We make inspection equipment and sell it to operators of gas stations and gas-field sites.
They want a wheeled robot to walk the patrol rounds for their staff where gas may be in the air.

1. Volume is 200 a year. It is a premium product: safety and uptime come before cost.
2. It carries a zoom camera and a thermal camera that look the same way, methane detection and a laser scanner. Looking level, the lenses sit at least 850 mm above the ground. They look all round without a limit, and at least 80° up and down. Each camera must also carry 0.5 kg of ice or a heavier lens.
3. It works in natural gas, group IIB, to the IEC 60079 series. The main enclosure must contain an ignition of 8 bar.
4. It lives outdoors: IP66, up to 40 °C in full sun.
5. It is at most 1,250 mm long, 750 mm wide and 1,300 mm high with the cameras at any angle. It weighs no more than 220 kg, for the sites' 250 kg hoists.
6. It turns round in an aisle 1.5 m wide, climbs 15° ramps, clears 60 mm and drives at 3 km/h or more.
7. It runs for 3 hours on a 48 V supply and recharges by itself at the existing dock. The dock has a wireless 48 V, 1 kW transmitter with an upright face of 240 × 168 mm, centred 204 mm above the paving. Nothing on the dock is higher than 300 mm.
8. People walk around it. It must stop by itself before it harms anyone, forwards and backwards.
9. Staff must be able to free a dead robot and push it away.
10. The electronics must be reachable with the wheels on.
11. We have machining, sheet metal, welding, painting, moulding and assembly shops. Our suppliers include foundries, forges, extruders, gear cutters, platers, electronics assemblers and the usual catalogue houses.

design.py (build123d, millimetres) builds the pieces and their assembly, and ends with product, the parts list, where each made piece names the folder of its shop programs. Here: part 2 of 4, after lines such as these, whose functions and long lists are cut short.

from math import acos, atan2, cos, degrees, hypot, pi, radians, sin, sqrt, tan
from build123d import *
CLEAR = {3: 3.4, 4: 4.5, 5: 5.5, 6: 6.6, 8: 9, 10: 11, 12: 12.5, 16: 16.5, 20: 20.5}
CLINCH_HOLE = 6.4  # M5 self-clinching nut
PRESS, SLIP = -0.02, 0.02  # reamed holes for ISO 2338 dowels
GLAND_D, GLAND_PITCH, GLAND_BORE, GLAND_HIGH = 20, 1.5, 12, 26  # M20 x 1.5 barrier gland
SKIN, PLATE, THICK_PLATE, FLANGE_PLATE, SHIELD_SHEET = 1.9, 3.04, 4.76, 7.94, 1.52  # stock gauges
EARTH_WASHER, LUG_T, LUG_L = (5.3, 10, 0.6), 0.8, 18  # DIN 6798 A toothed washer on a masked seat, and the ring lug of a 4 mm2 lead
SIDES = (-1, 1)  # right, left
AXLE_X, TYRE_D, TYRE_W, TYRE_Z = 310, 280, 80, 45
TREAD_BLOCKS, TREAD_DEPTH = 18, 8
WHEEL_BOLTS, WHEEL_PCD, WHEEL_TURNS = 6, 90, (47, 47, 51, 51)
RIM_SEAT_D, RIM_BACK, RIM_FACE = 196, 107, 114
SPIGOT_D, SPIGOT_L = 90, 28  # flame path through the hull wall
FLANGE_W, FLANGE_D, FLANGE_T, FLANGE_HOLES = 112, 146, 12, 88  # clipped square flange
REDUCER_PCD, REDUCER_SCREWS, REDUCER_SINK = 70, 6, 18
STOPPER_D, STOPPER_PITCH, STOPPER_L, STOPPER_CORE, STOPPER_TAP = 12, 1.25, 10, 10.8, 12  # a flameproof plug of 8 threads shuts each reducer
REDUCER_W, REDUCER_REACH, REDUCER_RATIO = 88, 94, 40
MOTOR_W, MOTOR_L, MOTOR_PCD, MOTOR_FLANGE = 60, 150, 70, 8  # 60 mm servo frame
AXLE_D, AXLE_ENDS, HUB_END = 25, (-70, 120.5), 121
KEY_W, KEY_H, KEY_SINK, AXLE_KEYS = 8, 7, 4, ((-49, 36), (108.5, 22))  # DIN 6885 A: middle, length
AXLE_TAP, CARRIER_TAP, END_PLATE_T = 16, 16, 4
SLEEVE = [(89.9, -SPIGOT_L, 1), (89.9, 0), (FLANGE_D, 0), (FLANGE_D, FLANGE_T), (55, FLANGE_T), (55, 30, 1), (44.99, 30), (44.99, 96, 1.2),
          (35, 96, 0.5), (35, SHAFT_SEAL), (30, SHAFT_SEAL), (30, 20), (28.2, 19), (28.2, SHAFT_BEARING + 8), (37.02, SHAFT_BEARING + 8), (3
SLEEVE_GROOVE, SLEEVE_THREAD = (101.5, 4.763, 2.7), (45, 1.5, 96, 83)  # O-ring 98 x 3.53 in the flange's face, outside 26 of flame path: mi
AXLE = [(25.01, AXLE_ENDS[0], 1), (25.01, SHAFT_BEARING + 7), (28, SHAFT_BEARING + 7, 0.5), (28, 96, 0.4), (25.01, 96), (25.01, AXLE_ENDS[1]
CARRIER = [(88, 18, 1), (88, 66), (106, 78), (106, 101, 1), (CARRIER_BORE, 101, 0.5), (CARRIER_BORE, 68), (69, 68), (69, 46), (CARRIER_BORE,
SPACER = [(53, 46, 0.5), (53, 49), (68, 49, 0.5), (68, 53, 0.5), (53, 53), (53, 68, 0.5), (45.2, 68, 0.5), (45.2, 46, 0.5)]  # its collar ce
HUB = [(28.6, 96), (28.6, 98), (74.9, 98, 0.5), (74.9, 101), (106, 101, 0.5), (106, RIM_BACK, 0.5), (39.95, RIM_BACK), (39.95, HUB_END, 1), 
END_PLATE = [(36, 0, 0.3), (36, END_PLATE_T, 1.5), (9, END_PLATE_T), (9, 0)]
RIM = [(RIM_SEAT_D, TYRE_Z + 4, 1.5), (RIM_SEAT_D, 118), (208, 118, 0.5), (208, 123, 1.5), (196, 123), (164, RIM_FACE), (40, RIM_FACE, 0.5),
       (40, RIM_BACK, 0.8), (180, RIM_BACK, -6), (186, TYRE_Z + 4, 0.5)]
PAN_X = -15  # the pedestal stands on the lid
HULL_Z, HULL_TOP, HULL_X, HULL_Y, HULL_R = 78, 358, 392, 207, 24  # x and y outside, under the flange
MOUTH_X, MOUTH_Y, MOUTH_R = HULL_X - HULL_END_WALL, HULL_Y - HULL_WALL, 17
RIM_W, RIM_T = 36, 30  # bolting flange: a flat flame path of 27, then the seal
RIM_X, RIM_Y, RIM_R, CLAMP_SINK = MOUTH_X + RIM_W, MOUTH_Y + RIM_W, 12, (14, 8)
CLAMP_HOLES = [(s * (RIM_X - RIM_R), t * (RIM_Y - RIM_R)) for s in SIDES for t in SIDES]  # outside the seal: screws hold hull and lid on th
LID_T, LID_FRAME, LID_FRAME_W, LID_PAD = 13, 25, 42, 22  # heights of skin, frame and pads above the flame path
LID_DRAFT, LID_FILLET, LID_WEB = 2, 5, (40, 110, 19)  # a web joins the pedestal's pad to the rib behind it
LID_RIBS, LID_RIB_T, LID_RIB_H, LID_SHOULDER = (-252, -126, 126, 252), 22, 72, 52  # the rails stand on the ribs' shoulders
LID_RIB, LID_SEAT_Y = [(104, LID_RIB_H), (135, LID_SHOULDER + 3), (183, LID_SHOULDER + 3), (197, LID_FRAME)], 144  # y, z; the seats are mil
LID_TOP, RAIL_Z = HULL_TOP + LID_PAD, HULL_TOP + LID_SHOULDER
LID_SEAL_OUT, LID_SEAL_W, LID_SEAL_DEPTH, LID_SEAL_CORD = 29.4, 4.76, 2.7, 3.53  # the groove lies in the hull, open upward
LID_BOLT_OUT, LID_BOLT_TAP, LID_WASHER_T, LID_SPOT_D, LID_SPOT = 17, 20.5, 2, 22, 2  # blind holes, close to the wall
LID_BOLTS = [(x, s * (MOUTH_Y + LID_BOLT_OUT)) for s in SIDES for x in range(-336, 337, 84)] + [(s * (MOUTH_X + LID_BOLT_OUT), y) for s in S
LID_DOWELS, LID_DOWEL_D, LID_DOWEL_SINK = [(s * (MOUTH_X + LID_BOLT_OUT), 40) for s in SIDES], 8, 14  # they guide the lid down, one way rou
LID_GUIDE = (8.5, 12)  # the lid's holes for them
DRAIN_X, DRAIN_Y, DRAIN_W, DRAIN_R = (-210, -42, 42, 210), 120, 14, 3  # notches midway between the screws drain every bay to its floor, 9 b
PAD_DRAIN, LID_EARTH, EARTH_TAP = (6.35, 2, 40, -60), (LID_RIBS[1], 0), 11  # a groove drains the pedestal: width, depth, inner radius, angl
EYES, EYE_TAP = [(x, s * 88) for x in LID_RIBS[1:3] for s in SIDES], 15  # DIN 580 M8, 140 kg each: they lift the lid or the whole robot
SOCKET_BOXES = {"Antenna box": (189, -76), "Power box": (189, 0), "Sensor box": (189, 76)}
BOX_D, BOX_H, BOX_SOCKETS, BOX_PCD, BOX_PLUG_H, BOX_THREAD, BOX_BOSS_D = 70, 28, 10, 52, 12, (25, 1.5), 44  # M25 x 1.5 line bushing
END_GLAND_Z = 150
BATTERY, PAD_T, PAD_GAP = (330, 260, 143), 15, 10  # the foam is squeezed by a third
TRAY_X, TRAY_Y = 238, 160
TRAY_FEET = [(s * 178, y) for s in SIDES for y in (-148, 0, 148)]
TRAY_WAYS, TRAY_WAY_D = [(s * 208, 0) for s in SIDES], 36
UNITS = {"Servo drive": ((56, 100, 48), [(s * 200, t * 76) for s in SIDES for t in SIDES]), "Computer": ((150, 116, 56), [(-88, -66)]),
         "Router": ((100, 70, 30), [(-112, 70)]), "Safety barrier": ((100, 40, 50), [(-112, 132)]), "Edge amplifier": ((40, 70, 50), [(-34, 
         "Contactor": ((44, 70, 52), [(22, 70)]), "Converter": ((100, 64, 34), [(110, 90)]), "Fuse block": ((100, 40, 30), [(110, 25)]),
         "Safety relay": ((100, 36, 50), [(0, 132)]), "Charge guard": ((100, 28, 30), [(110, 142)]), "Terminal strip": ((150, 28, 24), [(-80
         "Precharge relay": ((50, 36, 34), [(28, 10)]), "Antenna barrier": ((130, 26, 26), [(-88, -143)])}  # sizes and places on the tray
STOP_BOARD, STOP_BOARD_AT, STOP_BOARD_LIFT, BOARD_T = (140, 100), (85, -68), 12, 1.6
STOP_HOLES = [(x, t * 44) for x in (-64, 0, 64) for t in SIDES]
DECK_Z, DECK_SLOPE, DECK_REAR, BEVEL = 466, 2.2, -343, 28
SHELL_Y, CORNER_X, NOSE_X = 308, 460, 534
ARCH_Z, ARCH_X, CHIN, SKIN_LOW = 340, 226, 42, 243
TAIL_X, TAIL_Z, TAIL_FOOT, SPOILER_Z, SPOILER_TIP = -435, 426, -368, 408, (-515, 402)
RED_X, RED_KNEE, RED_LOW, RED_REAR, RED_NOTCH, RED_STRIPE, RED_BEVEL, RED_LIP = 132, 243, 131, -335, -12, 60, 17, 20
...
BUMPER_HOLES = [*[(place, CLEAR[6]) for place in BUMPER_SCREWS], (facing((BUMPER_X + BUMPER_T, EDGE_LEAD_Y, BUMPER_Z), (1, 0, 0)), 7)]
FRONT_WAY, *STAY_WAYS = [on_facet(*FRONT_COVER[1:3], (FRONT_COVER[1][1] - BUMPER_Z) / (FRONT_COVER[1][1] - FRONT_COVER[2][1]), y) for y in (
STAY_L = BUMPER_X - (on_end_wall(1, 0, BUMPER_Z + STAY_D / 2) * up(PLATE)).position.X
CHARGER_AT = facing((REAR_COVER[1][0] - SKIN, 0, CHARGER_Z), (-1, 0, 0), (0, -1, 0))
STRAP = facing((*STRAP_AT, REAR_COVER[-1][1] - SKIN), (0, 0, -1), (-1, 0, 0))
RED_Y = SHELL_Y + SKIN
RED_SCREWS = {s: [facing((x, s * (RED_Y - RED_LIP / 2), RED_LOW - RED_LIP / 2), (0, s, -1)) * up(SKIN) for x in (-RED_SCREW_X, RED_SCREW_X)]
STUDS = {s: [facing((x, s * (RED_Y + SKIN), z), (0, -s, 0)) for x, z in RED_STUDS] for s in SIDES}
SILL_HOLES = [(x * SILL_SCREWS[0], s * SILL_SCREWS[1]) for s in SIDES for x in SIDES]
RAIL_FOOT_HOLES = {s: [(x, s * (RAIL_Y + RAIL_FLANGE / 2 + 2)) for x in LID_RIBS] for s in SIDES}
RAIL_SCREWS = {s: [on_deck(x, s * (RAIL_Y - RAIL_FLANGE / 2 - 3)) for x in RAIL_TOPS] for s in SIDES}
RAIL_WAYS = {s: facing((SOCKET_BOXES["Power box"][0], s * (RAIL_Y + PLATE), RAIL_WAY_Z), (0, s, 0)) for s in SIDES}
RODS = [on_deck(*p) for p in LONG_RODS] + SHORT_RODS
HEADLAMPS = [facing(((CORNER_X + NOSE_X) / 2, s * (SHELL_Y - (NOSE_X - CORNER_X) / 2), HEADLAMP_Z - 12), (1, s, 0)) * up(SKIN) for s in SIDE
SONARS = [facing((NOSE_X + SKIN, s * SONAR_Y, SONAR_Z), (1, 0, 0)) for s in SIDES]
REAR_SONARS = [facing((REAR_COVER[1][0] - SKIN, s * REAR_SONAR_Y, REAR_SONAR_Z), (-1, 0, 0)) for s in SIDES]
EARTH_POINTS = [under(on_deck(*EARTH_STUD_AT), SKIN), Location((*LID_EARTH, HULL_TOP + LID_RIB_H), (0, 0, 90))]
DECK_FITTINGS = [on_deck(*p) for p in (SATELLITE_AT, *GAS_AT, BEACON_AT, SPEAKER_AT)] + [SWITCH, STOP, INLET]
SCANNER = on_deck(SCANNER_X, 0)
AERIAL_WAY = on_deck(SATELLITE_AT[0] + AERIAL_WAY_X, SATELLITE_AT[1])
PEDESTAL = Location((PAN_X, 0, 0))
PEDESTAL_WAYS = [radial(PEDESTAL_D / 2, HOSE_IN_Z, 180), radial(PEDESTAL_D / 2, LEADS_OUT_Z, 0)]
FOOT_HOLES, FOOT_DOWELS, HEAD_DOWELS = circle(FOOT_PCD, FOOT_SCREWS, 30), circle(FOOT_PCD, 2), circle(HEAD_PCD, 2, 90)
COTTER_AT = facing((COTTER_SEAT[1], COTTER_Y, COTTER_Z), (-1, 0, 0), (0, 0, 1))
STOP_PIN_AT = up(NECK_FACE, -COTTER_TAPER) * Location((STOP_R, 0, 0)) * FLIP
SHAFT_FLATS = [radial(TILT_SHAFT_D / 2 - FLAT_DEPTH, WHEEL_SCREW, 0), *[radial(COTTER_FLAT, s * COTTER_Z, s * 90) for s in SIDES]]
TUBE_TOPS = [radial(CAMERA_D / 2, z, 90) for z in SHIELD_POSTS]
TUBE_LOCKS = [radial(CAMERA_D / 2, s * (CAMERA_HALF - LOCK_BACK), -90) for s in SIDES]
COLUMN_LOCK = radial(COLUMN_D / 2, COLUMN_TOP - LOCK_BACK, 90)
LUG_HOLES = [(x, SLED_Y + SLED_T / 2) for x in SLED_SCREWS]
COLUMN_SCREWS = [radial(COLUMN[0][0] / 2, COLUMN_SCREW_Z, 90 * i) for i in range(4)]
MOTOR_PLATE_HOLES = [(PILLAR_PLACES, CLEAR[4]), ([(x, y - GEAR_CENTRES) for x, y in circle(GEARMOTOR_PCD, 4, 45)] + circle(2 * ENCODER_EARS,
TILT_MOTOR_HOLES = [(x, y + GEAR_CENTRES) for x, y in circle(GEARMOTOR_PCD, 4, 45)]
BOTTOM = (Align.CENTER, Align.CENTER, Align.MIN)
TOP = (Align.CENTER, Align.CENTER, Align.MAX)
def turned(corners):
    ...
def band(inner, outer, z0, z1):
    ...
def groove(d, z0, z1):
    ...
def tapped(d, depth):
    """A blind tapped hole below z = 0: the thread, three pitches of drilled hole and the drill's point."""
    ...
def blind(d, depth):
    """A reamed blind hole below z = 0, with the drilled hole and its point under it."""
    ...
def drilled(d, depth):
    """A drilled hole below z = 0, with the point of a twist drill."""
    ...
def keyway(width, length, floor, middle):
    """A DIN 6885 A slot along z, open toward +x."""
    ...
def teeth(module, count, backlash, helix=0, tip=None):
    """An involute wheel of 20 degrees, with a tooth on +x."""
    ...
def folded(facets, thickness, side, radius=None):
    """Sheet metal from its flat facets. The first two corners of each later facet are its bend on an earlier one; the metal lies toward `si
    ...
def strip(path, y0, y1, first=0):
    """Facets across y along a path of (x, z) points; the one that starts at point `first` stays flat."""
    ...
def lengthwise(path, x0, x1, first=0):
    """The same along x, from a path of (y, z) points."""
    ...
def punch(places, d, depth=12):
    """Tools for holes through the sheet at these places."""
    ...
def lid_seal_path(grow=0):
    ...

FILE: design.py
def lid_rib(x, stock):
    (y0, z0), (y1, z1), lean = *LID_RIB[:2], tan(radians(LID_DRAFT))
    edge = [(y0 - stock * (y1 - y0) / (z0 - z1), z0 + stock), *LID_RIB[1:], (LID_RIB[-1][0], 1)]
    flank = [(LID_RIB_T, 0), (LID_RIB_T, LID_T), (LID_RIB_T / 2 + (LID_RIB_H - LID_T) * lean, LID_T), (LID_RIB_T / 2 - stock * lean, LID_RIB_H + stock)]
    with BuildPart() as rib:
        with BuildSketch(Plane.YZ.offset(x)):
            Polygon(*edge[::-1], *[(-y, z) for y, z in edge], align=None)
        extrude(amount=LID_RIB_T + 1, both=True)
        with BuildSketch(Plane.XZ) as section:
            Polygon(*[(x + u, z) for u, z in flank], *[(x - u, z) for u, z in flank[::-1]], align=None)
            fillet(section.vertices().group_by(Axis.Y)[1].sort_by(Axis.X)[1:3], LID_FILLET)
        extrude(amount=RIM_Y, both=True, mode=Mode.INTERSECT)
    return rib.part


def lid_pad(d, stock):
    lean, top = 2 * tan(radians(LID_DRAFT)), LID_PAD + stock
    return make_turned([(0, 0), (d + 3 * LID_FILLET, 0), (d + 3 * LID_FILLET, LID_T), (d + (LID_PAD - LID_T) * lean, LID_T, -LID_FILLET), (d - stock * lean, top), (0, top)])


def lid_casting(stock=0):
    """The lid as cast, with machining stock on its face, its pads and the crests of its ribs."""
    lean = tan(radians(LID_DRAFT))
    with BuildPart() as lid:
        with BuildSketch(Plane.XY.offset(-stock)):
            RectangleRounded(2 * (RIM_X + stock * lean), 2 * (RIM_Y + stock * lean), RIM_R + stock * lean)
        extrude(amount=LID_FRAME + LID_SPOT + stock, taper=LID_DRAFT)
        with BuildPart(mode=Mode.SUBTRACT) as bays:
            with BuildSketch(Plane.XY.offset(LID_T)):
                RectangleRounded(2 * (RIM_X - LID_FRAME_W), 2 * (RIM_Y - LID_FRAME_W), 20)
            extrude(amount=LID_FRAME, taper=-LID_DRAFT)
            fillet(bays.faces().sort_by(Axis.Z)[0].edges(), LID_FILLET)
        with BuildSketch(*[Plane(drain) for drain in DRAINS]) as notches:
            Polygon(*[(s * (DRAIN_W / 2 + z * lean), z) for s, z in ((-1, 0), (1, 0), (1, LID_FRAME), (-1, LID_FRAME))], align=None)
            fillet(notches.vertices().group_by(Axis.Y)[0], DRAIN_R)
        extrude(amount=LID_FRAME_W + 2 * LID_FILLET, mode=Mode.SUBTRACT)
        with BuildSketch(Plane.XY.offset(LID_WEB[2])), Locations((LID_RIBS[1], 0)):
            Rectangle(*LID_WEB[:2], align=(Align.MIN, Align.CENTER))
        extrude(amount=-LID_T, taper=-LID_DRAFT)
        add([lid_rib(x, stock) for x in LID_RIBS])
        for places, d in (([(PAN_X, 0)], FOOT_D), (SOCKET_BOXES.values(), BOX_BOSS_D)):
            with Locations(*places):
                add(lid_pad(d, stock))
    return lid.part


def make_lid():
    with BuildPart() as lid:
        add(lid_casting())
        with Locations(*spots(LID_BOLTS, LID_FRAME + LID_SPOT)):
            CounterBoreHole(CLEAR[10] / 2, LID_SPOT_D / 2, LID_SPOT)
        with Locations(*spots([(0, s * (LID_SEAT_Y + 30)) for s in SIDES], LID_SHOULDER)):
            Box(2 * RIM_X, 60, 10, align=BOTTOM, mode=Mode.SUBTRACT)
        with Locations(*[p * FLIP for p in spots(LID_DOWELS)]):
            Hole(LID_GUIDE[0] / 2, LID_GUIDE[1])
        with Locations(*[p * FLIP for p in spots(CLAMP_HOLES)]):
            Hole(CLEAR[6] / 2)
            add(drilled(*CLAMP_SINK), mode=Mode.SUBTRACT)
        with BuildSketch(Plane(PEDESTAL * up(LID_PAD, PAD_DRAIN[3]))), Locations((PAD_DRAIN[2] - PAD_DRAIN[0] / 2, 0)):
            SlotOverall(FOOT_D / 2 - PAD_DRAIN[2] + 2 * PAD_DRAIN[0], PAD_DRAIN[0], align=(Align.MIN, Align.CENTER))
        extrude(amount=-PAD_DRAIN[1], mode=Mode.SUBTRACT)
        with Locations((*LID_EARTH, LID_RIB_H)):
            add(tapped(5, EARTH_TAP), mode=Mode.SUBTRACT)
        with Locations(*spots(SOCKET_BOXES.values(), LID_PAD)):
            Hole(BOX_THREAD[0] / 2)
        with Locations(*spots(RAIL_FOOT_HOLES[-1] + RAIL_FOOT_HOLES[1], LID_SHOULDER)):
            add(tapped(6, 11), mode=Mode.SUBTRACT)
        with Locations(*spots(EYES, LID_RIB_H)):
            add(tapped(8, EYE_TAP), mode=Mode.SUBTRACT)
        with Locations(*[PEDESTAL * p for p in spots(FOOT_HOLES, LID_PAD)]):
            add(tapped(8, 14), mode=Mode.SUBTRACT)
        with Locations(*[PEDESTAL * p for p in spots(FOOT_DOWELS, LID_PAD)]):
            add(blind(DOWEL_D + PRESS, DOWEL_L / 2), mode=Mode.SUBTRACT)
    return lid.part


def tray_blank():
    with BuildPart() as tray:
        with BuildSketch():
            RectangleRounded(2 * TRAY_X, 2 * TRAY_Y, 10)
            for places, d in ((TRAY_WAYS, TRAY_WAY_D), (TRAY_FEET, CLEAR[6])):
                with Locations(*places):
                    Circle(d / 2, mode=Mode.SUBTRACT)
        extrude(amount=-THICK_PLATE)
    return tray.part


def make_tray():
    with BuildPart() as tray:
        add(tray_blank())
        for places, d in TRAY_DRILLED:
            with Locations(*places):
                Hole(d / 2)
    return tray.part


# ---- Wheel drive ----
def make_axle_sleeve():
    middle, width, depth = SLEEVE_GROOVE
    with BuildPart() as sleeve:
        revolve(turned(SLEEVE), Axis.Z)
        revolve(band(middle - width, middle + width, 0, depth), Axis.Z, mode=Mode.SUBTRACT)
        Box(FLANGE_W, FLANGE_W, 300, mode=Mode.INTERSECT)
        with Locations(*spots(FLANGE_SCREWS, FLANGE_T)):
            Hole(CLEAR[8] / 2, FLANGE_T)
        with Locations(*spots(circle(REDUCER_PCD, REDUCER_SCREWS), FLANGE_T)):
            CounterBoreHole(CLEAR[6] / 2, STOPPER_CORE / 2, REDUCER_SINK, FLANGE_T + SPIGOT_L)
            Hole(STOPPER_D / 2, STOPPER_TAP)
    return sleeve.part


def make_axle_shaft():
    with BuildPart() as shaft:
        revolve(turned(AXLE), Axis.Z)
        for middle, length in AXLE_KEYS:
            add(keyway(KEY_W, length, AXLE_D / 2 - KEY_SINK, middle), mode=Mode.SUBTRACT)
        with Locations(up(AXLE_ENDS[1])):
            add(tapped(8, AXLE_TAP), mode=Mode.SUBTRACT)
    return shaft.part


def make_wheel_carrier():
    with BuildPart() as carrier:
        revolve(turned(CARRIER), Axis.Z)
        with Locations(*spots(circle(WHEEL_PCD, WHEEL_BOLTS), CARRIER[3][1])):
            add(tapped(8, CARRIER_TAP - 2), mode=Mode.SUBTRACT)
    return carrier.part


def make_turned(corners):
    with BuildPart() as piece:
        revolve(turned(corners), Axis.Z)
    return piece.part


def make_bearing_spacer():
    return make_turned(SPACER)


def make_end_plate():
    return make_turned(END_PLATE)


def make_drive_hub():
    with BuildPart() as hub:
        revolve(turned(HUB), Axis.Z)
        Box(AXLE_D / 2 + 3.3, KEY_W, 300, align=(Align.MIN, Align.CENTER, Align.CENTER), mode=Mode.SUBTRACT)
        with Locations(*spots(circle(WHEEL_PCD, WHEEL_BOLTS), RIM_BACK)):
            Hole(CLEAR[8] / 2, 10)
    return hub.part


def make_rim():
    with BuildPart() as rim:
        revolve(turned(RIM), Axis.Z)
        with Locations(*spots(circle(WHEEL_PCD, WHEEL_BOLTS), RIM_FACE)):
            Hole(CLEAR[8] / 2, 10)
    return rim.part


# ---- Bodywork ----
def crease_z(x):
    return deck_z(x) - BEVEL


def rim_of_nose(s, inset, height):
    """The side corner and the front corner of the shell's plan, set in by `inset`; height gives z for an x."""
    mitre, front = inset * tan(radians(22.5)), SHELL_Y - NOSE_X + CORNER_X
    return [(x, s * y, height(x)) for x, y in ((CORNER_X - mitre, SHELL_Y - inset), (NOSE_X - inset, front - mitre))]


def rear_corners(s):
    """Where the rear slope meets the deck, the side's crease and the tail deck."""
    rise = (deck_z(DECK_REAR) - TAIL_Z) / (DECK_REAR - TAIL_FOOT)
    x = DECK_REAR - BEVEL / (rise + tan(radians(DECK_SLOPE)))
    return (DECK_REAR, s * (SHELL_Y - BEVEL), deck_z(DECK_REAR)), (x, s * SHELL_Y, crease_z(x)), (TAIL_FOOT, s * SHELL_Y, TAIL_Z)


def spoiler_tip(s):
    return SPOILER_TIP[0], s * (SHELL_Y - TAIL_X + SPOILER_TIP[0]), SPOILER_TIP[1]


def make_deck():
    right, left = rear_corners(-1), rear_corners(1)
    top = [right[0], *rim_of_nose(-1, BEVEL, deck_z), *rim_of_nose(1, BEVEL, deck_z)[::-1], left[0]]
    slope = [right[0], *left, right[2], right[1]]
    with BuildPart() as deck:
        add(folded([top, slope, *strip([(TAIL_FOOT, TAIL_Z), (TAIL_X, TAIL_Z), (TAIL_X, SPOILER_Z)], -SHELL_Y, SHELL_Y)], SKIN, (0, 0, 1)))
        with BuildSketch(Plane(on_deck(sum(HATCH_ENDS) / 2, 0))):
            RectangleRounded(HATCH_ENDS[1] - HATCH_ENDS[0], 2 * HATCH_Y, HATCH_R)
        extrude(amount=-SKIN, mode=Mode.SUBTRACT)
        add(punch(RODS, CLEAR[12]) + punch([*DECK_FITTINGS, SCANNER], CLEAR[16]), mode=Mode.SUBTRACT)
        add(punch(RAIL_SCREWS[-1] + RAIL_SCREWS[1] + [SCANNER * p for p in spots(circle(SCANNER_PCD, 4, 45))], CLEAR[5]), mode=Mode.SUBTRACT)
        add(punch([on_deck(*p) for p in COWL_SCREWS], CLINCH_HOLE) + punch(EARTH_POINTS[:1], 5) + punch([AERIAL_WAY], WAY_D), mode=Mode.SUBTRACT)
    return deck.part


def side_skin(s):
    at = lambda x, z: (x, s * SHELL_Y, z)
    deck, crease, foot = rear_corners(s)
    front, arch = at(CORNER_X, crease_z(CORNER_X)), at(CORNER_X, ARCH_Z)
    side = [crease, front, arch, at(ARCH_X, ARCH_Z), at(RED_X, SKIN_LOW), at(-RED_X, SKIN_LOW), at(-ARCH_X, ARCH_Z), at(TAIL_X, ARCH_Z), at(TAIL_X, TAIL_Z), foot]
    bevel = [crease, front, rim_of_nose(s, BEVEL, deck_z)[0], deck]
    chin = [at(ARCH_X, ARCH_Z), arch, rim_of_nose(s, CHIN, lambda x: ARCH_Z - CHIN)[0], (ARCH_X + 8, s * (SHELL_Y - CHIN), ARCH_Z - CHIN)]
    wing = [at(TAIL_X, ARCH_Z), at(TAIL_X, SPOILER_Z), spoiler_tip(s)]
    with BuildPart() as skin:
        add(folded([side, bevel, chin, wing], SKIN, (0, s, 0)))
        add(punch(STUDS[s], CLEAR[4]), mode=Mode.SUBTRACT)
    return skin.part


def make_right_skin():
    return side_skin(-1)


def make_left_skin():
    return side_skin(1)


def make_nose():
    top, crease, arch, chin = [{s: rim_of_nose(s, inset, height) for s in SIDES}
                               for inset, height in ((BEVEL, deck_z), (0, crease_z), (0, lambda x: ARCH_Z), (CHIN, lambda x: ARCH_Z - CHIN))]
    facets = [[a[-1][1], a[1][1], b[1][1], b[-1][1]] for a, b in ((crease, arch), (crease, top), (arch, chin))]
    for s in SIDES:
        facets += [[crease[s][1], arch[s][1], arch[s][0], crease[s][0]], crease[s] + top[s][::-1], arch[s] + chin[s][::-1]]
    with BuildPart() as nose:
        add(folded(facets, SKIN, (1, 0, 0)))
        add(punch(HEADLAMPS + SONARS, CLEAR[16]), mode=Mode.SUBTRACT)
    return nose.part


def make_spoiler():
    share = SKIN / (TAIL_X - SPOILER_TIP[0])
    root = [Vector(TAIL_X, s * SHELL_Y, SPOILER_Z) * (1 - share) + Vector(spoiler_tip(s)) * share for s in SIDES]
    tip = [spoiler_tip(s) for s in SIDES]
    with BuildPart() as spoiler:
        add(folded([tip + root[::-1], tip + [(TAIL_X, s * SHELL_Y, ARCH_Z) for s in (1, -1)]], SKIN, (0, 0, 1)))
    return spoiler.part


def red_panel(s):
    at = lambda x, z, inset=0: (x, s * (RED_Y - inset), z)
    top = lambda x: crease_z(x) + SKIN * tan(radians(22.5))
    end = CORNER_X - 2
    side = [at(RED_REAR, top(RED_REAR)), at(end, top(end)), at(end, top(end) - RED_STRIPE + 6), at(RED_NOTCH, top(RED_NOTCH) - RED_STRIPE),
            at(RED_X, RED_KNEE), at(RED_X, RED_LOW), at(-RED_X, RED_LOW), at(-RED_X, RED_KNEE)]
    bevel = [*side[:2], at(end - 7, top(end - 7) + RED_BEVEL, RED_BEVEL), at(RED_REAR - 10, top(RED_REAR - 10) + RED_BEVEL, RED_BEVEL)]
    lip = [*side[5:7], at(4 - RED_X, RED_LOW - RED_LIP, RED_LIP), at(RED_X - 4, RED_LOW - RED_LIP, RED_LIP)]
    with BuildPart() as panel:
        add(folded([side, bevel, lip], SKIN, (0, s, 0)))
        add(punch(STUDS[s], 4) + punch(RED_SCREWS[s], CLEAR[6]), mode=Mode.SUBTRACT)
        with BuildSketch(Plane(at(*RED_SLOT[:2]), x_dir=(1, 0, 0), z_dir=(0, s, 0))):
            RectangleRounded(*RED_SLOT[2:], 3)
        extrude(amount=SKIN, mode=Mode.SUBTRACT)
    return panel.part


def make_right_panel():
    return red_panel(-1)


def make_left_panel():
    return red_panel(1)


def make_sill():
    low = HULL_Z - PLATE
    with BuildPart() as sill:
        add(folded(lengthwise([(SILL_IN, low), (RED_Y - RED_LOW + low, low), (RED_Y - 2, RED_LOW - 2)], -SILL_X, SILL_X), PLATE, (0, 0, 1), 4))
        add(punch(spots(SILL_HOLES[2:], low), CLEAR[6]) + punch(RED_SCREWS[1], CLINCH_HOLE), mode=Mode.SUBTRACT)
    return sill.part


def end_cover(path, s):
    """Facets of a cover that wraps the front (1) or the rear (-1) of the hull, with a cheek on each side."""
    top = min(path[0][1], HULL_TOP - RIM_T - 8)  # it passes under the hull's flange
    cheek = path[1:-1] + [(s * COVER_X, path[-1][1]), (s * COVER_X, top), *[(s * (RIM_X + 7), top)] * (top < path[0][1]), path[0]]
    return strip(path, -COVER_Y, COVER_Y, 1) + [[(x, t * COVER_Y, z) for x, z in cheek] for t in SIDES]

def make_front_cover():
    with BuildPart() as cover:
        add(folded(end_cover(FRONT_COVER, 1), SKIN, (1, 0, 0)))
        add(punch(FRONT_SCREWS + BUMPER_SCREWS, CLEAR[5] + 0.5, 30), mode=Mode.SUBTRACT)
        add(punch([FRONT_WAY], WAY_D) + punch(STAY_WAYS, STAY_WAY), mode=Mode.SUBTRACT)
    return cover.part


def make_rear_cover():
    with BuildPart() as cover:
        add(folded(end_cover(REAR_COVER, -1), SKIN, (-1, 0, 0)))
        add(punch(REAR_SCREWS + [CHARGER_AT * p for p in spots(CHARGER_HOLES)], CLEAR[5] + 0.5), mode=Mode.SUBTRACT)
        add(punch([CHARGER_AT * Location((0, END_GLAND_Z - CHARGER_Z))], 2 * WAY_D) + punch([STRAP], CLINCH_HOLE) + punch(REAR_SONARS, CLEAR[16]), mode=Mode.SUBTRACT)
    return cover.part


def make_end_bracket():
    path = [(-COVER_Y, BRACKET_L), (-COVER_Y, 0), (COVER_Y, 0), (COVER_Y, BRACKET_L)]
    with BuildPart() as bracket:
        add(folded(strip(path, -BRACKET_H / 2, BRACKET_H / 2, 1), PLATE, (0, 0, 1), 4))
        chamfer(bracket.edges().filter_by(Axis.X).group_by(Axis.Z)[-1], 8)
        add(punch(spots(BRACKET_HOLES), CLEAR[6]) + punch(BRACKET_NUTS, CLINCH_HOLE), mode=Mode.SUBTRACT)
    return bracket.part


def bumper_path():
    """The bar's centre line, from the right cheek round to the left one, and the radius at each corner."""
    half = BUMPER_T / 2
    side = [(BUMPER_REAR, COVER_Y + SKIN + half), (BUMPER_STEP_X, COVER_Y + SKIN + half), (BUMPER_STEP_X, BUMPER_Y + half), (BUMPER_X + half, BUMPER_Y + half)]
    radii = [BUMPER_KNEE, BUMPER_KNEE, BUMPER_R + half]
    return [(x, -y) for x, y in side] + side[::-1], radii + radii[::-1]


def make_bumper_bar():
    points, radii = bumper_path()
    with BuildPart() as bar:
        with BuildLine(Plane.XY.offset(BUMPER_Z)) as path:
            FilletPolyline(*points, radius=radii)
        with BuildSketch(Plane((*points[0], BUMPER_Z), x_dir=(0, 1, 0), z_dir=(1, 0, 0))):
            Rectangle(BUMPER_T, BUMPER_H)
        sweep(path=path.wire())
        for place, d in BUMPER_HOLES:
            with Locations(place):
                Hole(d / 2, BUMPER_T + 1)
    return bar.part


def make_bumper_stay():
    with BuildPart() as stay:
        Cylinder(STAY_D / 2, STAY_L, align=BOTTOM)
    return stay.part


def deck_rail(s):
    inner, web, outer = [s * y for y in (RAIL_Y - PLATE - RAIL_FLANGE, RAIL_Y, RAIL_Y + RAIL_FLANGE)]
    low = lambda y: [(x, y, RAIL_Z) for x in RAIL_ENDS]
    high = lambda y: [(x, y, deck_z(x) - PLATE / cos(radians(DECK_SLOPE))) for x in RAIL_ENDS]
    with BuildPart() as rail:
        add(folded([low(web) + high(web)[::-1], low(web) + low(outer)[::-1], high(web) + high(inner)[::-1]], PLATE, (0, s, 0), 4))
        add(punch(spots(RAIL_FOOT_HOLES[s], RAIL_Z), CLEAR[6]) + punch(RAIL_SCREWS[s], CLINCH_HOLE) + punch([RAIL_WAYS[s]], GROMMET_D, 8), mode=Mode.SUBTRACT)
    return rail.part


def make_right_rail():
    return deck_rail(-1)


def make_left_rail():
    return deck_rail(1)


def cowl_tier(profile, widths, s, tab=0):
    """One half of a tier: top, both slopes and the skirt, with a tab at each end; the pedestal passes through the top."""
    height, (rear, front) = max(z for _, z in profile), profile[1:3]
    middle = [(x, s * COWL_SEAM, z) for x, z in profile]
    edge = [(x, s * (widths[0] + (widths[1] - widths[0]) * z / height), z) for x, z in profile]
    facets = [[middle[i], edge[i], edge[k], middle[k]] for i, k in ((1, 2), (1, 0), (2, 3))] + [[edge[1], edge[2], edge[3], edge[0]]]
    facets += [[middle[i], edge[i], *[(x + t * tab, y, z) for x, y, z in (edge[i], middle[i])]] for i, t in ((0, -1), (3, 1)) if tab]
    top = Plane((rear[0], 0, rear[1]), z_dir=(rear[1] - front[1], 0, front[0] - rear[0]))
    axis = Axis(on_deck(0, 0).inverse() * PEDESTAL)
    with BuildPart() as tier:
        add(folded(facets, SKIN, (0, 0, 1)))
        add(punch([facing(axis.intersect(top), top.z_dir)], COWL_HOLE_D), mode=Mode.SUBTRACT)
        if tab:
            add(punch(spots(COWL_SCREWS), CLEAR[5] + 0.5), mode=Mode.SUBTRACT)
    return tier.part


def crest(s):
    (x0, z0), (x1, z1) = COWL_LOW[1:3]
    return cowl_tier([(x, z or z0 + (x - x0) * (z1 - z0) / (x1 - x0) + SKIN) for x, z in COWL_HIGH], COWL_HIGH_Y, s)


def make_right_cowl():
    return cowl_tier(COWL_LOW, COWL_LOW_Y, -1, COWL_TAB)


def make_left_cowl():
    return cowl_tier(COWL_LOW, COWL_LOW_Y, 1, COWL_TAB)


def make_right_crest():
    return crest(-1)


def make_left_crest():
    return crest(1)


def make_antenna_post():
    return make_turned(POST)


# ---- Pedestal ----
def make_pedestal_tube():
    with BuildPart() as tube:
        revolve(band(PEDESTAL_D - 2 * PEDESTAL_WALL, PEDESTAL_D, 0, PEDESTAL_L), Axis.Z)
        for places, d in ((PEDESTAL_WAYS, GROMMET_D), ([radial(PEDESTAL_D / 2, PICKUP_Z, 180)], 8)):
            with Locations(*[up(-LID_TOP - FLANGE_PLATE) * place for place in places]):
                Hole(d / 2, 14)
    return tube.part


def pedestal_foot_blank():
    with BuildPart() as foot:
        with BuildSketch():
            Circle(FOOT_D / 2)
            Circle(FOOT_BORE / 2, mode=Mode.SUBTRACT)
            with Locations(*FOOT_HOLES):
                Circle(CLEAR[8] / 2, mode=Mode.SUBTRACT)
        extrude(amount=FLANGE_PLATE)
    return foot.part


def make_pedestal_foot():
    with BuildPart() as foot:
        add(pedestal_foot_blank())
        with Locations(*FOOT_DOWELS):
            Hole((DOWEL_D + SLIP) / 2)
    return foot.part


def make_pedestal_top():
    middle, width, depth = BASE_GROOVE
    with BuildPart() as top:
        Cylinder(HEAD_FOOT_D / 2, TOP_PLATE_T, align=BOTTOM)
        for places, d in ((circle(HEAD_PCD, HEAD_SCREWS, 45), 6), (HEAD_DOWELS, DOWEL_D + PRESS)):
            with Locations(*places):
                Hole(d / 2)
        revolve(band(middle - width, middle + width, TOP_PLATE_T - depth, TOP_PLATE_T), Axis.Z, mode=Mode.SUBTRACT)
    return top.part


# ---- Pan joint ----
def make_pan_base():
    with BuildPart() as base:
        revolve(turned(PAN_BASE), Axis.Z)
        with Locations(*spots(circle(HEAD_PCD, HEAD_SCREWS, 45), PEDESTAL_TOP + HEAD_FOOT_T)):
            Hole(CLEAR[6] / 2, HEAD_FOOT_T)
        with Locations(*spots(circle(SPINDLE_PCD, 4, 45), SPINDLE_SEAT)):
            Hole(2.5, 9)
        with Locations(radial(BASE_D / 2, HOSE_OUT_Z, 180)):
            CounterBoreHole(GLAND_D / 2, GLAND_SEAT[0] / 2, GLAND_SEAT[1], 16)
        with Locations(*spots(HEAD_DOWELS, PEDESTAL_TOP + HEAD_FOOT_T)):
            Hole((DOWEL_D + SLIP) / 2, HEAD_FOOT_T)
    return base.part


def make_pan_spindle():
    width, length, middle, depth = PAN_KEY
    with BuildPart() as spindle:
        revolve(turned(SPINDLE), Axis.Z)
        add(keyway(width, length, GEAR_SEAT_D / 2 - depth, middle), mode=Mode.SUBTRACT)
        with Locations(*spots(circle(SPINDLE_PCD, 4, 45), SPINDLE_SEAT)):
            Hole(CLEAR[5] / 2, SPINDLE_SEAT - SPINDLE_FOOT)
        with Locations(*spots(circle(SLIP_RING_PCD, 3), SPINDLE_SEAT)):
            Hole(2.5, SPINDLE_SEAT - SPINDLE_FOOT)
    return spindle.part


def make_pan_hub():
    with BuildPart() as hub:
        revolve(turned(PAN_HUB), Axis.Z)
        revolve(groove(*PAN_HUB_GROOVE), Axis.Z, mode=Mode.SUBTRACT)
        with Locations(*spots(PILLAR_PLACES, HUB_FLOOR)):
            add(tapped(4, 10), mode=Mode.SUBTRACT)
        with Locations(*[p * up((HUB_D - COLUMN[0][0]) / 2) for p in COLUMN_SCREWS]):
            add(tapped(5, 10), mode=Mode.SUBTRACT)
    return hub.part


def make_pan_spacer():
    return make_turned(PAN_SPACER)


def make_pan_gear():
    with BuildPart() as gear:
        extrude(teeth(GEAR_MODULE, GEAR_TEETH, BACKLASH), GEAR[3][1])
        revolve(turned(GEAR), Axis.Z, mode=Mode.INTERSECT)
        Box(GEAR_SEAT_D / 2 + 1.8, PAN_KEY[0], 40, align=(Align.MIN, Align.CENTER, Align.CENTER), mode=Mode.SUBTRACT)
    return gear.part


def make_pan_pinion():
    with BuildPart() as pinion:
        extrude(teeth(GEAR_MODULE, PINION_TEETH, BACKLASH), PINION[3][1])
        revolve(turned(PINION), Axis.Z, mode=Mode.INTERSECT)
        Box(5, PINION_KEY[0], 60, align=(Align.MIN, Align.CENTER, Align.CENTER), mode=Mode.SUBTRACT)
        with Locations(radial(PINION[3][0] / 2, PINION_SCREW, 180)):
            Hole(1.5, 5)
    return pinion.part


def motor_plate_blank():
    with BuildPart() as plate:
        with BuildSketch():
            Circle(MOTOR_PLATE_D / 2)
            for places, d in ((PLATE_WAYS, BUSH_D), ([(0, -GEAR_CENTRES)], GEARMOTOR_PILOT + 0.2)):
                with Locations(*places):
                    Circle(d / 2, mode=Mode.SUBTRACT)
        extrude(amount=THICK_PLATE)
    return plate.part


def make_motor_plate():
    with BuildPart() as plate:
        add(motor_plate_blank())
        for places, d in MOTOR_PLATE_HOLES:
            with Locations(*places):
                Hole(d / 2)
    return plate.part


def make_pinion_plate():
    with BuildPart() as plate:
        revolve(turned(PINION_PLATE), Axis.Z)
        with Locations(*PILLAR_PLACES):
            Hole(CLEAR[4] / 2)
        with Locations((0, -GEAR_CENTRES, SEAT_T)):
            CounterBoreHole(PINION_SEAT[1] / 2, PINION_SEAT[0] / 2, PINION_BEARING[2])
    return plate.part


def worm_plate(bore, holes, d):
    """A disc that fits the column's bore, with a seat on the worm's axis."""
    width, end, corner = BRIDGE_GAP
    with BuildPart() as plate:
        revolve(turned(WORM_PLATE), Axis.Z)
        with BuildSketch(), Locations((0, end)):  # way for the pan motor, the cables and the keys
            RectangleRounded(width, COLUMN_BORE, corner, align=(Align.CENTER, Align.MAX))
        extrude(amount=SEAT_T, mode=Mode.SUBTRACT)
        for places, size in ((PILLAR_PLACES, CLEAR[4]), ([(0, GEAR_CENTRES)], bore + SLIP), (holes, d)):
            with Locations(*places):
                Hole(size / 2)
    return plate.part


def make_tilt_plate():
    return worm_plate(GEARMOTOR_PILOT, TILT_MOTOR_HOLES, CLEAR[3])


def make_worm_bridge():
    with BuildPart() as bridge:
        add(worm_plate(WORM_BEARING[1], KEEPERS, 4))
        with Locations((0, GEAR_CENTRES, SEAT_T)):
            Hole(WORM_BEARING_FLANGE[0] / 2 + 0.25, WORM_BEARING_FLANGE[1])
    return bridge.part


def make_column():
    with BuildPart() as column:
        revolve(turned(COLUMN), Axis.Z)
        revolve(band(0, COVER_THREAD, COLUMN_TOP - COVER_REACH - 1, COLUMN_TOP), Axis.Z, mode=Mode.SUBTRACT)
        revolve(band(0, *COLUMN_GROOVE), Axis.Z, mode=Mode.SUBTRACT)
        with Locations(radial(0, TILT_Z, 0)):
            Hole(COLUMN_WINDOW / 2)
        with Locations(*COLUMN_SCREWS):
            CounterSinkHole(CLEAR[5] / 2, 5.7, 10, 90)
        with Locations(COLUMN_LOCK):
            Hole(LOCK_D / 2, 8)
    return column.part


def spanner_holes(corners, name):
    return [radial(corners[2][0] / 2, SPANNER_Z[name], angle) for angle in (0, 180)]


def threaded_cover(corners, name):
    with BuildPart() as cover:
        revolve(turned(corners), Axis.Z)
        revolve(groove(COVER_GROOVE_D, -COVER_GROOVE_W, 0), Axis.Z, mode=Mode.SUBTRACT)
        with Locations(*spanner_holes(corners, name)):
            Hole(SPANNER_HOLE[0] / 2, SPANNER_HOLE[1])
    return cover.part


def make_dome():
    return threaded_cover(DOME, "dome")


# ---- Tilt joint and camera housings ----
def make_barrel():
    with BuildPart() as barrel:
        revolve(turned(BARREL), Axis.Z)
        Cylinder(COLUMN_D / 2 + 0.1, 2 * BARREL_D, rotation=(0, 90, 0), mode=Mode.SUBTRACT)  # saddle
        with Locations(*spots(circle(CAP_PCD, 4, 45), BARREL_END)):
            add(tapped(4, BARREL_TAP), mode=Mode.SUBTRACT)
    return barrel.part


def make_tilt_cap():
    with BuildPart() as cap:
        revolve(turned(TILT_CAP), Axis.Z)
        revolve(groove(*TILT_CAP_GROOVE), Axis.Z, mode=Mode.SUBTRACT)
        with Locations(*spots(circle(CAP_PCD, 4, 45), CAP_END)):
            CounterSinkHole(CLEAR[4] / 2, CAP_SINK / 2, CAP_END - BARREL_END, 90)
        with BuildSketch(Plane.XY.offset(CAP_END)):
            SlotArc(Edge.make_circle(STOP_R, start_angle=-STOP_SLOT_ARC, end_angle=STOP_SLOT_ARC), STOP_SLOT[0])
        extrude(amount=-STOP_SLOT[1], mode=Mode.SUBTRACT)
    return cap.part


def make_tilt_shaft():
    width, length, middle, depth = WHEEL_KEY
    with BuildPart() as shaft:
        revolve(turned(TILT_SHAFT), Axis.Z)
        for d, z0, z1 in (WHEEL_CLIP_GROOVE, *[(JOURNAL_GROOVE[0], s * JOURNAL_GROOVE[1], s * JOURNAL_GROOVE[2]) for s in SIDES]):
            revolve(groove(d, z0, z1), Axis.Z, mode=Mode.SUBTRACT)
        with Locations(*SHAFT_FLATS):
            Box(FLAT_L, 20, 5, align=BOTTOM, mode=Mode.SUBTRACT)
        with Locations(up(0, 90)):
            add(keyway(width, length, TILT_SHAFT_D / 2 - depth, middle), mode=Mode.SUBTRACT)
        with Locations(radial(TILT_SHAFT_D / 2, TILT_WAY, 0)):
            Hole(BUSH_D / 2, TILT_SHAFT_D / 2)
    return shaft.part


def make_worm():
    root, tip = WORM_PITCH_D / 2 - 1.25 * WORM_MODULE, WORM[0][0] / 2 + 0.3
    half = lambda r: WORM_LEAD / 4 + (r - WORM_PITCH_D / 2) * tan(radians(20))
    with BuildPart() as turn:
        with BuildSketch(Plane.XZ):
            Polygon((root, -half(root)), (tip, -half(tip)), (tip, half(tip)), (root, half(root)), align=None)
        sweep(path=Edge.make_helix(WORM_LEAD, WORM_LEAD, WORM_PITCH_D / 2), is_frenet=True)
    with BuildPart() as worm:
        revolve(turned(WORM), Axis.Z)
        revolve(groove(*WORM_NECK), Axis.Z, mode=Mode.SUBTRACT)
        for i in range(8):
            with Locations(up(WORM_TEETH[0] - 2.5 + i * WORM_LEAD)):
                add(turn.part, mode=Mode.SUBTRACT)
        Cylinder(4, WORM_BORE, align=BOTTOM, mode=Mode.SUBTRACT)
        with Locations(radial(WORM[0][0] / 2, WORM_SCREW, 0)):
            Hole(2, 6)
        with Locations(up(WORM_END)):
            add(tapped(4, WORM_TAP), mode=Mode.SUBTRACT)
    return worm.part


def make_neck():
    with BuildPart() as neck:
        revolve(turned(NECK), Axis.Z)
        revolve(band(0, *NECK_GROOVE), Axis.Z, mode=Mode.SUBTRACT)
        with Locations(COTTER_AT):
            Hole((COTTER_D + SLIP) / 2, NECK_D)
            Cylinder(COTTER_SEAT[0] / 2, 10, align=BOTTOM, mode=Mode.SUBTRACT)
        with Locations(STOP_PIN_AT):
            add(blind(STOP_PIN[0] + PRESS, STOP_PIN[1] - STOP_PIN[2]), mode=Mode.SUBTRACT)
    return neck.part


def make_camera_tube():
    with BuildPart() as tube:
        revolve(turned(CAMERA_TUBE), Axis.Z)
        for s in SIDES:
            revolve(band(0, COVER_THREAD, s * (CAMERA_HALF - COVER_REACH - 1), s * CAMERA_HALF), Axis.Z, mode=Mode.SUBTRACT)
        for angle, d in ((-90, LAMP_HOLE), (180, NECK_D + 0.2)):
            with Locations(radial(CAMERA_D / 2, 0, angle)):
                Hole(d / 2, 16)
        with Locations(*TUBE_TOPS):
            Cylinder(SHIELD_POST_D / 2 + 0.1, SHIELD_POST_SEAT, align=TOP, mode=Mode.SUBTRACT)
        with Locations(*TUBE_LOCKS):
            Hole(LOCK_D / 2, 6)
    return tube.part


def make_shield_post():
    with BuildPart() as post:
        revolve(turned(SHIELD_POST), Axis.Z)
        with Locations(up(SHIELD_LIFT)):
            add(tapped(5, SHIELD_TAP), mode=Mode.SUBTRACT)
    return post.part


def make_lamp_boss():
    return make_turned(LAMP_BOSS)


def make_sled_lug():
    with BuildPart() as lug:
        with BuildSketch():
            Circle(CAMERA_BORE / 2 - 0.2)
            split(bisect_by=Plane.XZ.offset(-LUG_TOP))
            with Locations(*LUG_HOLES):
                Circle(2.5, mode=Mode.SUBTRACT)
        extrude(amount=-THICK_PLATE)
    return lug.part


def make_bezel():
    with BuildPart() as bezel:
        add(threaded_cover(BEZEL, "bezel"))
        revolve(band(0, *CLIP_GROOVE), Axis.Z, mode=Mode.SUBTRACT)
    return bezel.part


def make_rear_cap():
    return threaded_cover(REAR_CAP, "rear cap")


def make_sled():
    with BuildPart() as sled:
        with Locations(up(SLED_ENDS[0])):
            Box(SLED_W, SLED_T, SLED_ENDS[1] - SLED_ENDS[0], align=(Align.CENTER, Align.MIN, Align.MIN))
        for places, d in ((CAMERA_SCREWS, CLEAR[3]), ((0,), BUSH_D)):
            with Locations(*[radial(0, z, 90) for z in places]):
                Hole(d / 2)
        with Locations(*[p * FLIP for p in spots([(x, SLED_T / 2) for x in SLED_SCREWS], SLED_ENDS[0])]):
            add(tapped(4, SLED_TAP), mode=Mode.SUBTRACT)
    return sled.part


def make_sun_shield():
    back = SHIELD_R * tan(radians(SHIELD_ARC / 2))
    knee = SHIELD_FLAT / 2 + back
    edge = (knee + (back + SHIELD_LIP) * cos(radians(SHIELD_ARC)), -(back + SHIELD_LIP) * sin(radians(SHIELD_ARC)))
    with BuildPart() as shield:
        add(folded(strip([(-edge[0], edge[1]), (-knee, 0), (knee, 0), edge], *SHIELD_ENDS, 1), SHIELD_SHEET, (0, 0, 1), SHIELD_R))
        add(punch(spots([(0, y) for y in SHIELD_POSTS]), CLEAR[5] + 0.5), mode=Mode.SUBTRACT)
    return shield.part


# ---- Circuit boards ----
def make_stop_board():
    with BuildPart() as board:
        with BuildSketch():
            RectangleRounded(*STOP_BOARD, 3)
            with Locations(*STOP_HOLES):
                Circle(1.6, mode=Mode.SUBTRACT)
        extrude(amount=BOARD_T)
    return board.part


def make_head_board():
    with BuildPart() as board:
        with BuildSketch():
            Circle(HEAD_BOARD_D / 2)
            with Locations((0, -HEAD_BOARD_D / 2)):  # cable way
                RectangleRounded(HEAD_BOARD_NOTCH[0], 2 * HEAD_BOARD_NOTCH[1], 3, mode=Mode.SUBTRACT)
            with Locations(*PILLAR_PLACES):
                Circle(2.15, mode=Mode.SUBTRACT)
        extrude(amount=BOARD_T)
    return board.part


# ---- Bought parts ----
def shank(d, length):
    return [(0, -length), (d, -length, 0.1 * d), (d, 0)]

def make_screw(kind, d, length):
    """ISO 4762 cap, ISO 7380 button, ISO 10642 countersunk and ISO 4026 set screws."""
    socket = {3: 2.5, 4: 3, 5: 4, 6: 5, 8: 6, 10: 8, 12: 6}[d]
    if kind == "ISO4762":
        head, top = {3: 5.5, 4: 7, 5: 8.5, 6: 10, 8: 13, 10: 16}[d], d
        corners = shank(d, length) + [(head, 0), (head, top, 0.1 * d)]
    elif kind == "ISO7380":
        head, top, socket = {3: 5.7, 4: 7.6, 5: 9.5, 6: 10.5, 8: 14}[d], 0.55 * d, 0.6 * d
        corners = shank(d, length) + [(head, 0), (head, 0.15 * top), (0.85 * head, 0.55 * top), (0.45 * head + 0.3 * d, top)]
    elif kind == "ISO10642":
        top, socket = 0, 0.6 * d
        corners = shank(d, length)[:2] + [(d, -0.62 * d), (2.24 * d, 0)]
    else:
        top, socket, corners = 0, d / 2, shank(d, length)
    with BuildPart() as screw:
        revolve(turned(corners + [(0, top)]), Axis.Z)
        with BuildSketch(Plane.XY.offset(top)):
            RegularPolygon(socket / 2, 6, major_radius=False)
        extrude(amount=-0.45 * d, mode=Mode.SUBTRACT)
    return screw.part


def make_nut(d, flats, height):
    with BuildPart() as nut:
        with BuildSketch():
            RegularPolygon(flats / 2, 6, major_radius=False)
            Circle(d / 2, mode=Mode.SUBTRACT)
        extrude(amount=height)
    return nut.part


def make_lock_nut(d, outer, face, height):
    """DIN 981, KM series."""
    with BuildPart() as nut:
        revolve(turned([(face, 0), (outer, 0.2 * height), (outer, height, 0.5), (d, height), (d, 0)]), Axis.Z)
        with PolarLocations(outer / 2, 4):
            Box(4, 5, 3 * height, mode=Mode.SUBTRACT)
    return nut.part


def pillar_tap(length, stud):
    return min(12, length - 3) if stud else length


def make_pillar(d, length, stud=0):
    """A hexagon pillar on z = 0, tapped at the top; below, a stud, or else the hole runs right through."""
    with BuildPart() as pillar:
        with BuildSketch():
            RegularPolygon({3: 5.5, 4: 7}[d] / 2, 6, major_radius=False)
        extrude(amount=length)
        if stud:
            Cylinder(d / 2, stud, align=TOP)
        with Locations(up(length)):
            Hole(d / 2, pillar_tap(length, stud))
    return pillar.part


def make_bearing(bore, outside, width):
    """Inner and outer ring."""
    split_d = bore + 0.32 * (outside - bore)
    return (make_turned([(split_d, 0), (split_d, width), (bore, width, 0.3), (bore, 0, 0.3)]),
            make_turned([(outside, 0, 0.3), (outside, width, 0.3), (split_d + 0.6, width), (split_d + 0.6, 0)]))


def make_worm_bearing_outer():
    (_, d, top), (flange_d, flange_t) = WORM_BEARING, WORM_BEARING_FLANGE
    return make_turned([(d, 0, 0.3), (d, top - flange_t), (flange_d, top - flange_t), (flange_d, top), (19, top), (19, top - 0.5), (13.1, top - 0.5), (13.1, 0.5), (19, 0.5), (19, 0)])


def make_worm_wheel():
    twist = degrees(WHEEL_FACE * tan(radians(WORM_ANGLE)) / (WHEEL_PITCH_D / 2))
    outline = up(-WHEEL_FACE / 2, -twist / 2) * teeth(WORM_MODULE, WHEEL_TEETH, WORM_BACKLASH, WORM_ANGLE, WHEEL_RIM_D / 2).face()
    with BuildPart() as wheel:
        add(Solid.extrude_linear_with_rotation(outline, (0, 0, -WHEEL_FACE / 2), (0, 0, WHEEL_FACE), twist))
        Torus(GEAR_CENTRES, WORM_PITCH_D / 2 - WORM_MODULE, rotation=(0, 0, 180 / WHEEL_TEETH), mode=Mode.SUBTRACT)
        Cylinder(WHEEL_HUB[0] / 2, WHEEL_HUB[1], align=BOTTOM)
        Cylinder(TILT_SHAFT_D / 2 + 0.015, 60, mode=Mode.SUBTRACT)
        Box(WHEEL_KEY[0], TILT_SHAFT_D / 2 + 1.8, 60, align=(Align.CENTER, Align.MIN, Align.CENTER), mode=Mode.SUBTRACT)
        with Locations(radial(WHEEL_HUB[0] / 2, WHEEL_SCREW, 0)):
            Hole(2.5, 7)
    return wheel.part


def make_cotter():
    """In the neck's frame."""
    with BuildPart() as cotter:
        with Locations(COTTER_AT):
            add(make_turned([(0, -40), (COTTER_D, -40, 1), (COTTER_D, -4), (6, -4), (6, 9, 0.6), (0, 9)]))
        with Locations(radial(COTTER_FLAT, COTTER_Z, 90 - COTTER_TAPER)):
            Box(2 * COTTER_D, 26, 5, align=TOP, mode=Mode.SUBTRACT)
            with Locations((0, -20)):
                Box(2 * COTTER_D, 20, 5, align=TOP, mode=Mode.SUBTRACT)
    return cotter.part


def make_dowel(d, length):
    return make_turned([(0, 0), (d, 0, 0.1 * d), (d, length, 0.1 * d), (0, length)])


def make_washer(bore, outside, thickness):
    return make_turned([(outside, 0), (outside, thickness), (bore, thickness), (bore, 0)])


def make_circlip():
    with BuildPart() as clip:
        revolve(band(71, CLIP_GROOVE[0], -CLIP_T, 0), Axis.Z)
        Box(12, CLIP_GROOVE[0], 3 * CLIP_T, align=(Align.CENTER, Align.MAX, Align.CENTER), mode=Mode.SUBTRACT)
        with Locations(*[(s * 10, -36.8) for s in SIDES]):
            Hole(1.25)
    return clip.part


def make_wheel_clip():
    outside, thickness = WHEEL_CLIP
    with BuildPart() as clip:
        revolve(band(WHEEL_CLIP_GROOVE[0], outside - 3, 0, thickness), Axis.Z)
        with Locations(*[(s * 3.5, outside / 2 - 2) for s in SIDES]):
            Cylinder(2.2, thickness, align=BOTTOM)
            Hole(1)
        Box(3, outside, 3 * thickness, align=(Align.CENTER, Align.MIN, Align.CENTER), mode=Mode.SUBTRACT)
    return clip.part


def make_earth_lug():
    with BuildPart() as lug:
        with BuildSketch():
            Circle(EARTH_WASHER[1] / 2)
            Rectangle(LUG_L, 4, align=(Align.MIN, Align.CENTER))
            Circle(EARTH_WASHER[0] / 2, mode=Mode.SUBTRACT)
        extrude(amount=LUG_T)
        with Locations(facing((LUG_L, 0, 3), (1, 0, 0))):
            Cylinder(2.8, 9, align=TOP)
    return lug.part


def make_eye_bolt():
    with BuildPart() as eye:
        revolve(turned(shank(8, 13) + [(20, 0), (20, 3), (12, 7), (0, 7)]), Axis.Z)
        with Locations((0, 0, 18)):
            Torus(14, 4, rotation=(90, 0, 0))
    return eye.part


def make_socket_box():
    """With its plugs in their sockets."""
    with BuildPart() as box:
        revolve(turned(shank(BOX_THREAD[0], LID_PAD) + [(BOX_D, 0, 1), (BOX_D, BOX_H, 2), (0, BOX_H)]), Axis.Z)
        with GridLocations(BOX_D, 0, 2, 1):  # spanner flats
            Box(5, BOX_D, 12, align=BOTTOM, mode=Mode.SUBTRACT)
        with Locations(up(BOX_H)), PolarLocations(BOX_PCD / 2, BOX_SOCKETS):
            Cylinder(7, BOX_PLUG_H, align=BOTTOM)
    return box.part


def make_receiver():
    with BuildPart() as receiver:
        add(make_block(*CHARGER, CHARGER_HOLES, 5))
        with Locations((0, END_GLAND_Z - CHARGER_Z)):  # the lead's outlet reaches through the cover
            Cylinder(CHARGER_OUTLET[0] / 2, CHARGER_OUTLET[1], align=TOP)
    return receiver.part


def make_lip_seal(bore, outside, width):
    middle = (bore + outside) / 2
    return make_turned([(outside, 0, 0.3), (outside, width, 0.3), (bore + 1, width), (bore, width / 2), (bore + 1, 0.5), (middle - 1, 0.5), (middle, width - 1.5), (outside - 2, 0)])


def make_o_ring(bore, cord):
    with BuildPart() as ring:
        Torus((bore + cord) / 2, cord / 2)
    return ring.part


def make_lid_seal():
    with BuildPart() as seal:
        with BuildSketch(mode=Mode.PRIVATE) as path:
            RectangleRounded(*lid_seal_path())
        with BuildSketch(Plane.XZ):
            with Locations((MOUTH_X + LID_SEAL_OUT, 0)):
                Circle(LID_SEAL_CORD / 2)
        sweep(path=path.sketch.wire())
    return seal.part


def make_grommet(hole, bore, wall):
    """The wall lies below z = 0."""
    return make_turned([(hole, -wall - 2), (hole + 2.4, -wall), (hole, -wall), (hole, 0), (hole + 5, 0), (hole + 5, 2, 0.5), (bore, 2, 0.5), (bore, -wall - 2, 0.5)])


def make_bush(wall):
    return make_turned([(BUSH_D + 0.4, -wall, 0.3), (BUSH_D + 0.4, 0), (BUSH_D + 2, 0), (BUSH_D + 2, 1.2, 0.4), (BUSH_D - 2, 1.2, 0.4), (BUSH_D - 2, -wall)])


def make_key(width, height, length):
    with BuildPart() as key:
        with BuildSketch(Plane((0, 0, 0), x_dir=(0, 0, 1), z_dir=(1, 0, 0))):
            SlotOverall(length - 0.1, width - 0.02)
        extrude(amount=height)
    return key.part


def make_gland(length=GLAND_HIGH, thread=12):
    with BuildPart() as gland:
        revolve(turned([(GLAND_D, -thread, 1), (GLAND_D, 0), (22, 0), (22, min(length, 40) - 6), (18, min(length, 40) - 4), (18, length, 1), (GLAND_BORE, length), (GLAND_BORE, -thread)]), Axis.Z)
        with Locations(up(0), up(min(length, 40) - 16)):
            add(make_nut(GLAND_D, 25, 7))
    return gland.part


def make_block(length, width, height, holes=(), d=4, fins=0):
    """A boxed unit standing on z = 0, with tapped holes below and cooling fins along its sides."""
    with BuildPart() as block:
        Box(length, width, height, align=BOTTOM)
        fillet(block.edges().filter_by(Axis.Z), 3)
        if fins:
            with Locations(up(height / 2)), GridLocations((length - 16) / fins, width, fins, 2):
                Box(3, 8, height, mode=Mode.SUBTRACT)
        if holes:
            with Locations(*holes):
                Hole(d / 2, 10)
    return block.part


def make_battery():
    with BuildPart() as battery:
        add(make_block(*BATTERY))
        chamfer(battery.faces().sort_by(Axis.Z)[0].edges(), 2.5)
    return battery.part


def make_unit(name, fins=0):
    return make_block(*UNITS[name][0], UNIT_HOLES[name], fins=fins)


def make_tyre():
    z0, z1, seat = TYRE_Z, TYRE_Z + TYRE_W, RIM_SEAT_D + 0.2
    with BuildPart() as tyre:
        revolve(turned([(seat, z0 + 4), (214, z0), (250, z0), (TYRE_D, z0 + 4, -7), (TYRE_D, z1 - 4, -7), (250, z1), (214, z1), (209, z1 - 3), (209, 118), (seat, 118)]), Axis.Z)
        for z, start in ((z0, 180 / TREAD_BLOCKS), (z1, 0)):
            with Locations(up(z)), PolarLocations(TYRE_D / 2, TREAD_BLOCKS, start):
                Box(2 * TREAD_DEPTH, 11, TYRE_W + 6, mode=Mode.SUBTRACT)
    return tyre.part


def make_reducer_case():
    with BuildPart() as case:
        Cylinder(REDUCER_W / 2, REDUCER_REACH - REDUCER_W / 2, align=TOP)
        Cylinder(18.49, 3, align=BOTTOM)
        with Locations(up(-REDUCER_REACH)):
            Box(REDUCER_W, REDUCER_W, REDUCER_W)
        chamfer(case.edges().filter_by(Axis.X).group_by(Axis.Z)[0].sort_by(Axis.Y)[0], 12)
        revolve(turned([(0, -REDUCER_REACH - 30), (70, -REDUCER_REACH - 30), (70, -REDUCER_REACH + 30), (40.1, -REDUCER_REACH + 30), (40.1, -1), (32, -1), (32, 3), (0, 3)]), Axis.Z, mode=Mode.SUBTRACT)
        with Locations(*circle(REDUCER_PCD, REDUCER_SCREWS)):
            Hole(3, 15)
        with Locations(facing((0, REDUCER_W / 2, -REDUCER_REACH), (0, 1, 0), (1, 0, 0))):
            CounterBoreHole(13.05, 25.02, 3.5, 20)
            with Locations(up(-4.9)):  # the input's own bearing
                Cylinder(15.1, 2.7, align=TOP, mode=Mode.SUBTRACT)
            with Locations(*circle(MOTOR_PCD, 4, 45)):
                Hole(2.5, 11)
    return case.part


def make_reducer_output():
    with BuildPart() as output:
        revolve(turned([(0, 15 - REDUCER_REACH), (62, 15 - REDUCER_REACH), (66, 22 - REDUCER_REACH), (66, 29.8 - REDUCER_REACH), (40, 29.8 - REDUCER_REACH),
                        (40, -1.2), (25.03, -1.2, 0.5), (25.03, -45), (0, -45)]), Axis.Z)
        Box(AXLE_D / 2 + 3.3, KEY_W, 45, align=(Align.MIN, Align.CENTER, Align.MAX), mode=Mode.SUBTRACT)
    return output.part


def make_reducer_input():
    with BuildPart() as pinion:
        revolve(turned([(0, -38), (22, -38), (29, -16), (29, -12), (26, -12), (26, -7.5), (30, -7.5), (30, -5), (26, -5), (26, -4), (14.02, -4, 0.5), (14.02, -32), (0, -32)]), Axis.Z)
        with Locations(up(-4)):
            Box(9.3, 5, 28, align=(Align.MIN, Align.CENTER, Align.MAX), mode=Mode.SUBTRACT)
    return pinion.part


def make_servo_case():
    with BuildPart() as case:
        Box(MOTOR_W, MOTOR_W, MOTOR_L - 22, align=BOTTOM)
        with Locations(*spots(circle(MOTOR_PCD + 4, 4, 45), MOTOR_FLANGE)):  # room for the flange screws
            Box(13, 13, MOTOR_L, align=BOTTOM, mode=Mode.SUBTRACT)
        Cylinder(25, 3, align=TOP)
        Cylinder(26, MOTOR_L, align=BOTTOM)  # encoder cover
        with Locations((0, 0, MOTOR_L - 38), (0, 0, MOTOR_L - 11)):  # power and encoder sockets
            Cylinder(7, MOTOR_W + 20, rotation=(0, 90, 0))
        revolve(turned([(0, -3), (14.1, -3), (14.1, 14), (32, 14), (32, 84), (14.1, 84), (14.1, 94), (42, 94), (42, 104), (14.1, 104), (14.1, 140), (0, 140)]), Axis.Z, mode=Mode.SUBTRACT)
        with Locations(*circle(MOTOR_PCD, 4, 45)):
            Hole(CLEAR[5] / 2, MOTOR_FLANGE + 1)
    return case.part


def make_servo_rotor():
    with BuildPart() as rotor:
        revolve(turned([(0, -30), (14, -30, 0.5), (14, 14.1), (31, 14.1), (31, 83.9), (14, 83.9), (14, 96), (40, 96), (40, 102), (14, 102), (14, 138), (0, 138)]), Axis.Z)
        with Locations((4, 0, -18)):
            add(make_key(5, 5, 20))
    return rotor.part


def make_gearmotor_case(gearbox):
    end = -gearbox - GEARMOTOR_L
    with BuildPart() as case:
        revolve(turned([(0, end), (GEARMOTOR_D - 1, end, 1), (GEARMOTOR_D - 1, -gearbox), (GEARMOTOR_D, -gearbox), (GEARMOTOR_D, 0, 0.5), (GEARMOTOR_PILOT, 0), (GEARMOTOR_PILOT, 2),
                        (8.05, 2), (8.05, -8), (18, -8), (18, -14), (0, -14)]), Axis.Z)
        with Locations(*circle(GEARMOTOR_PCD, 4, 45)):
            Hole(1.5, 7)
    return case.part
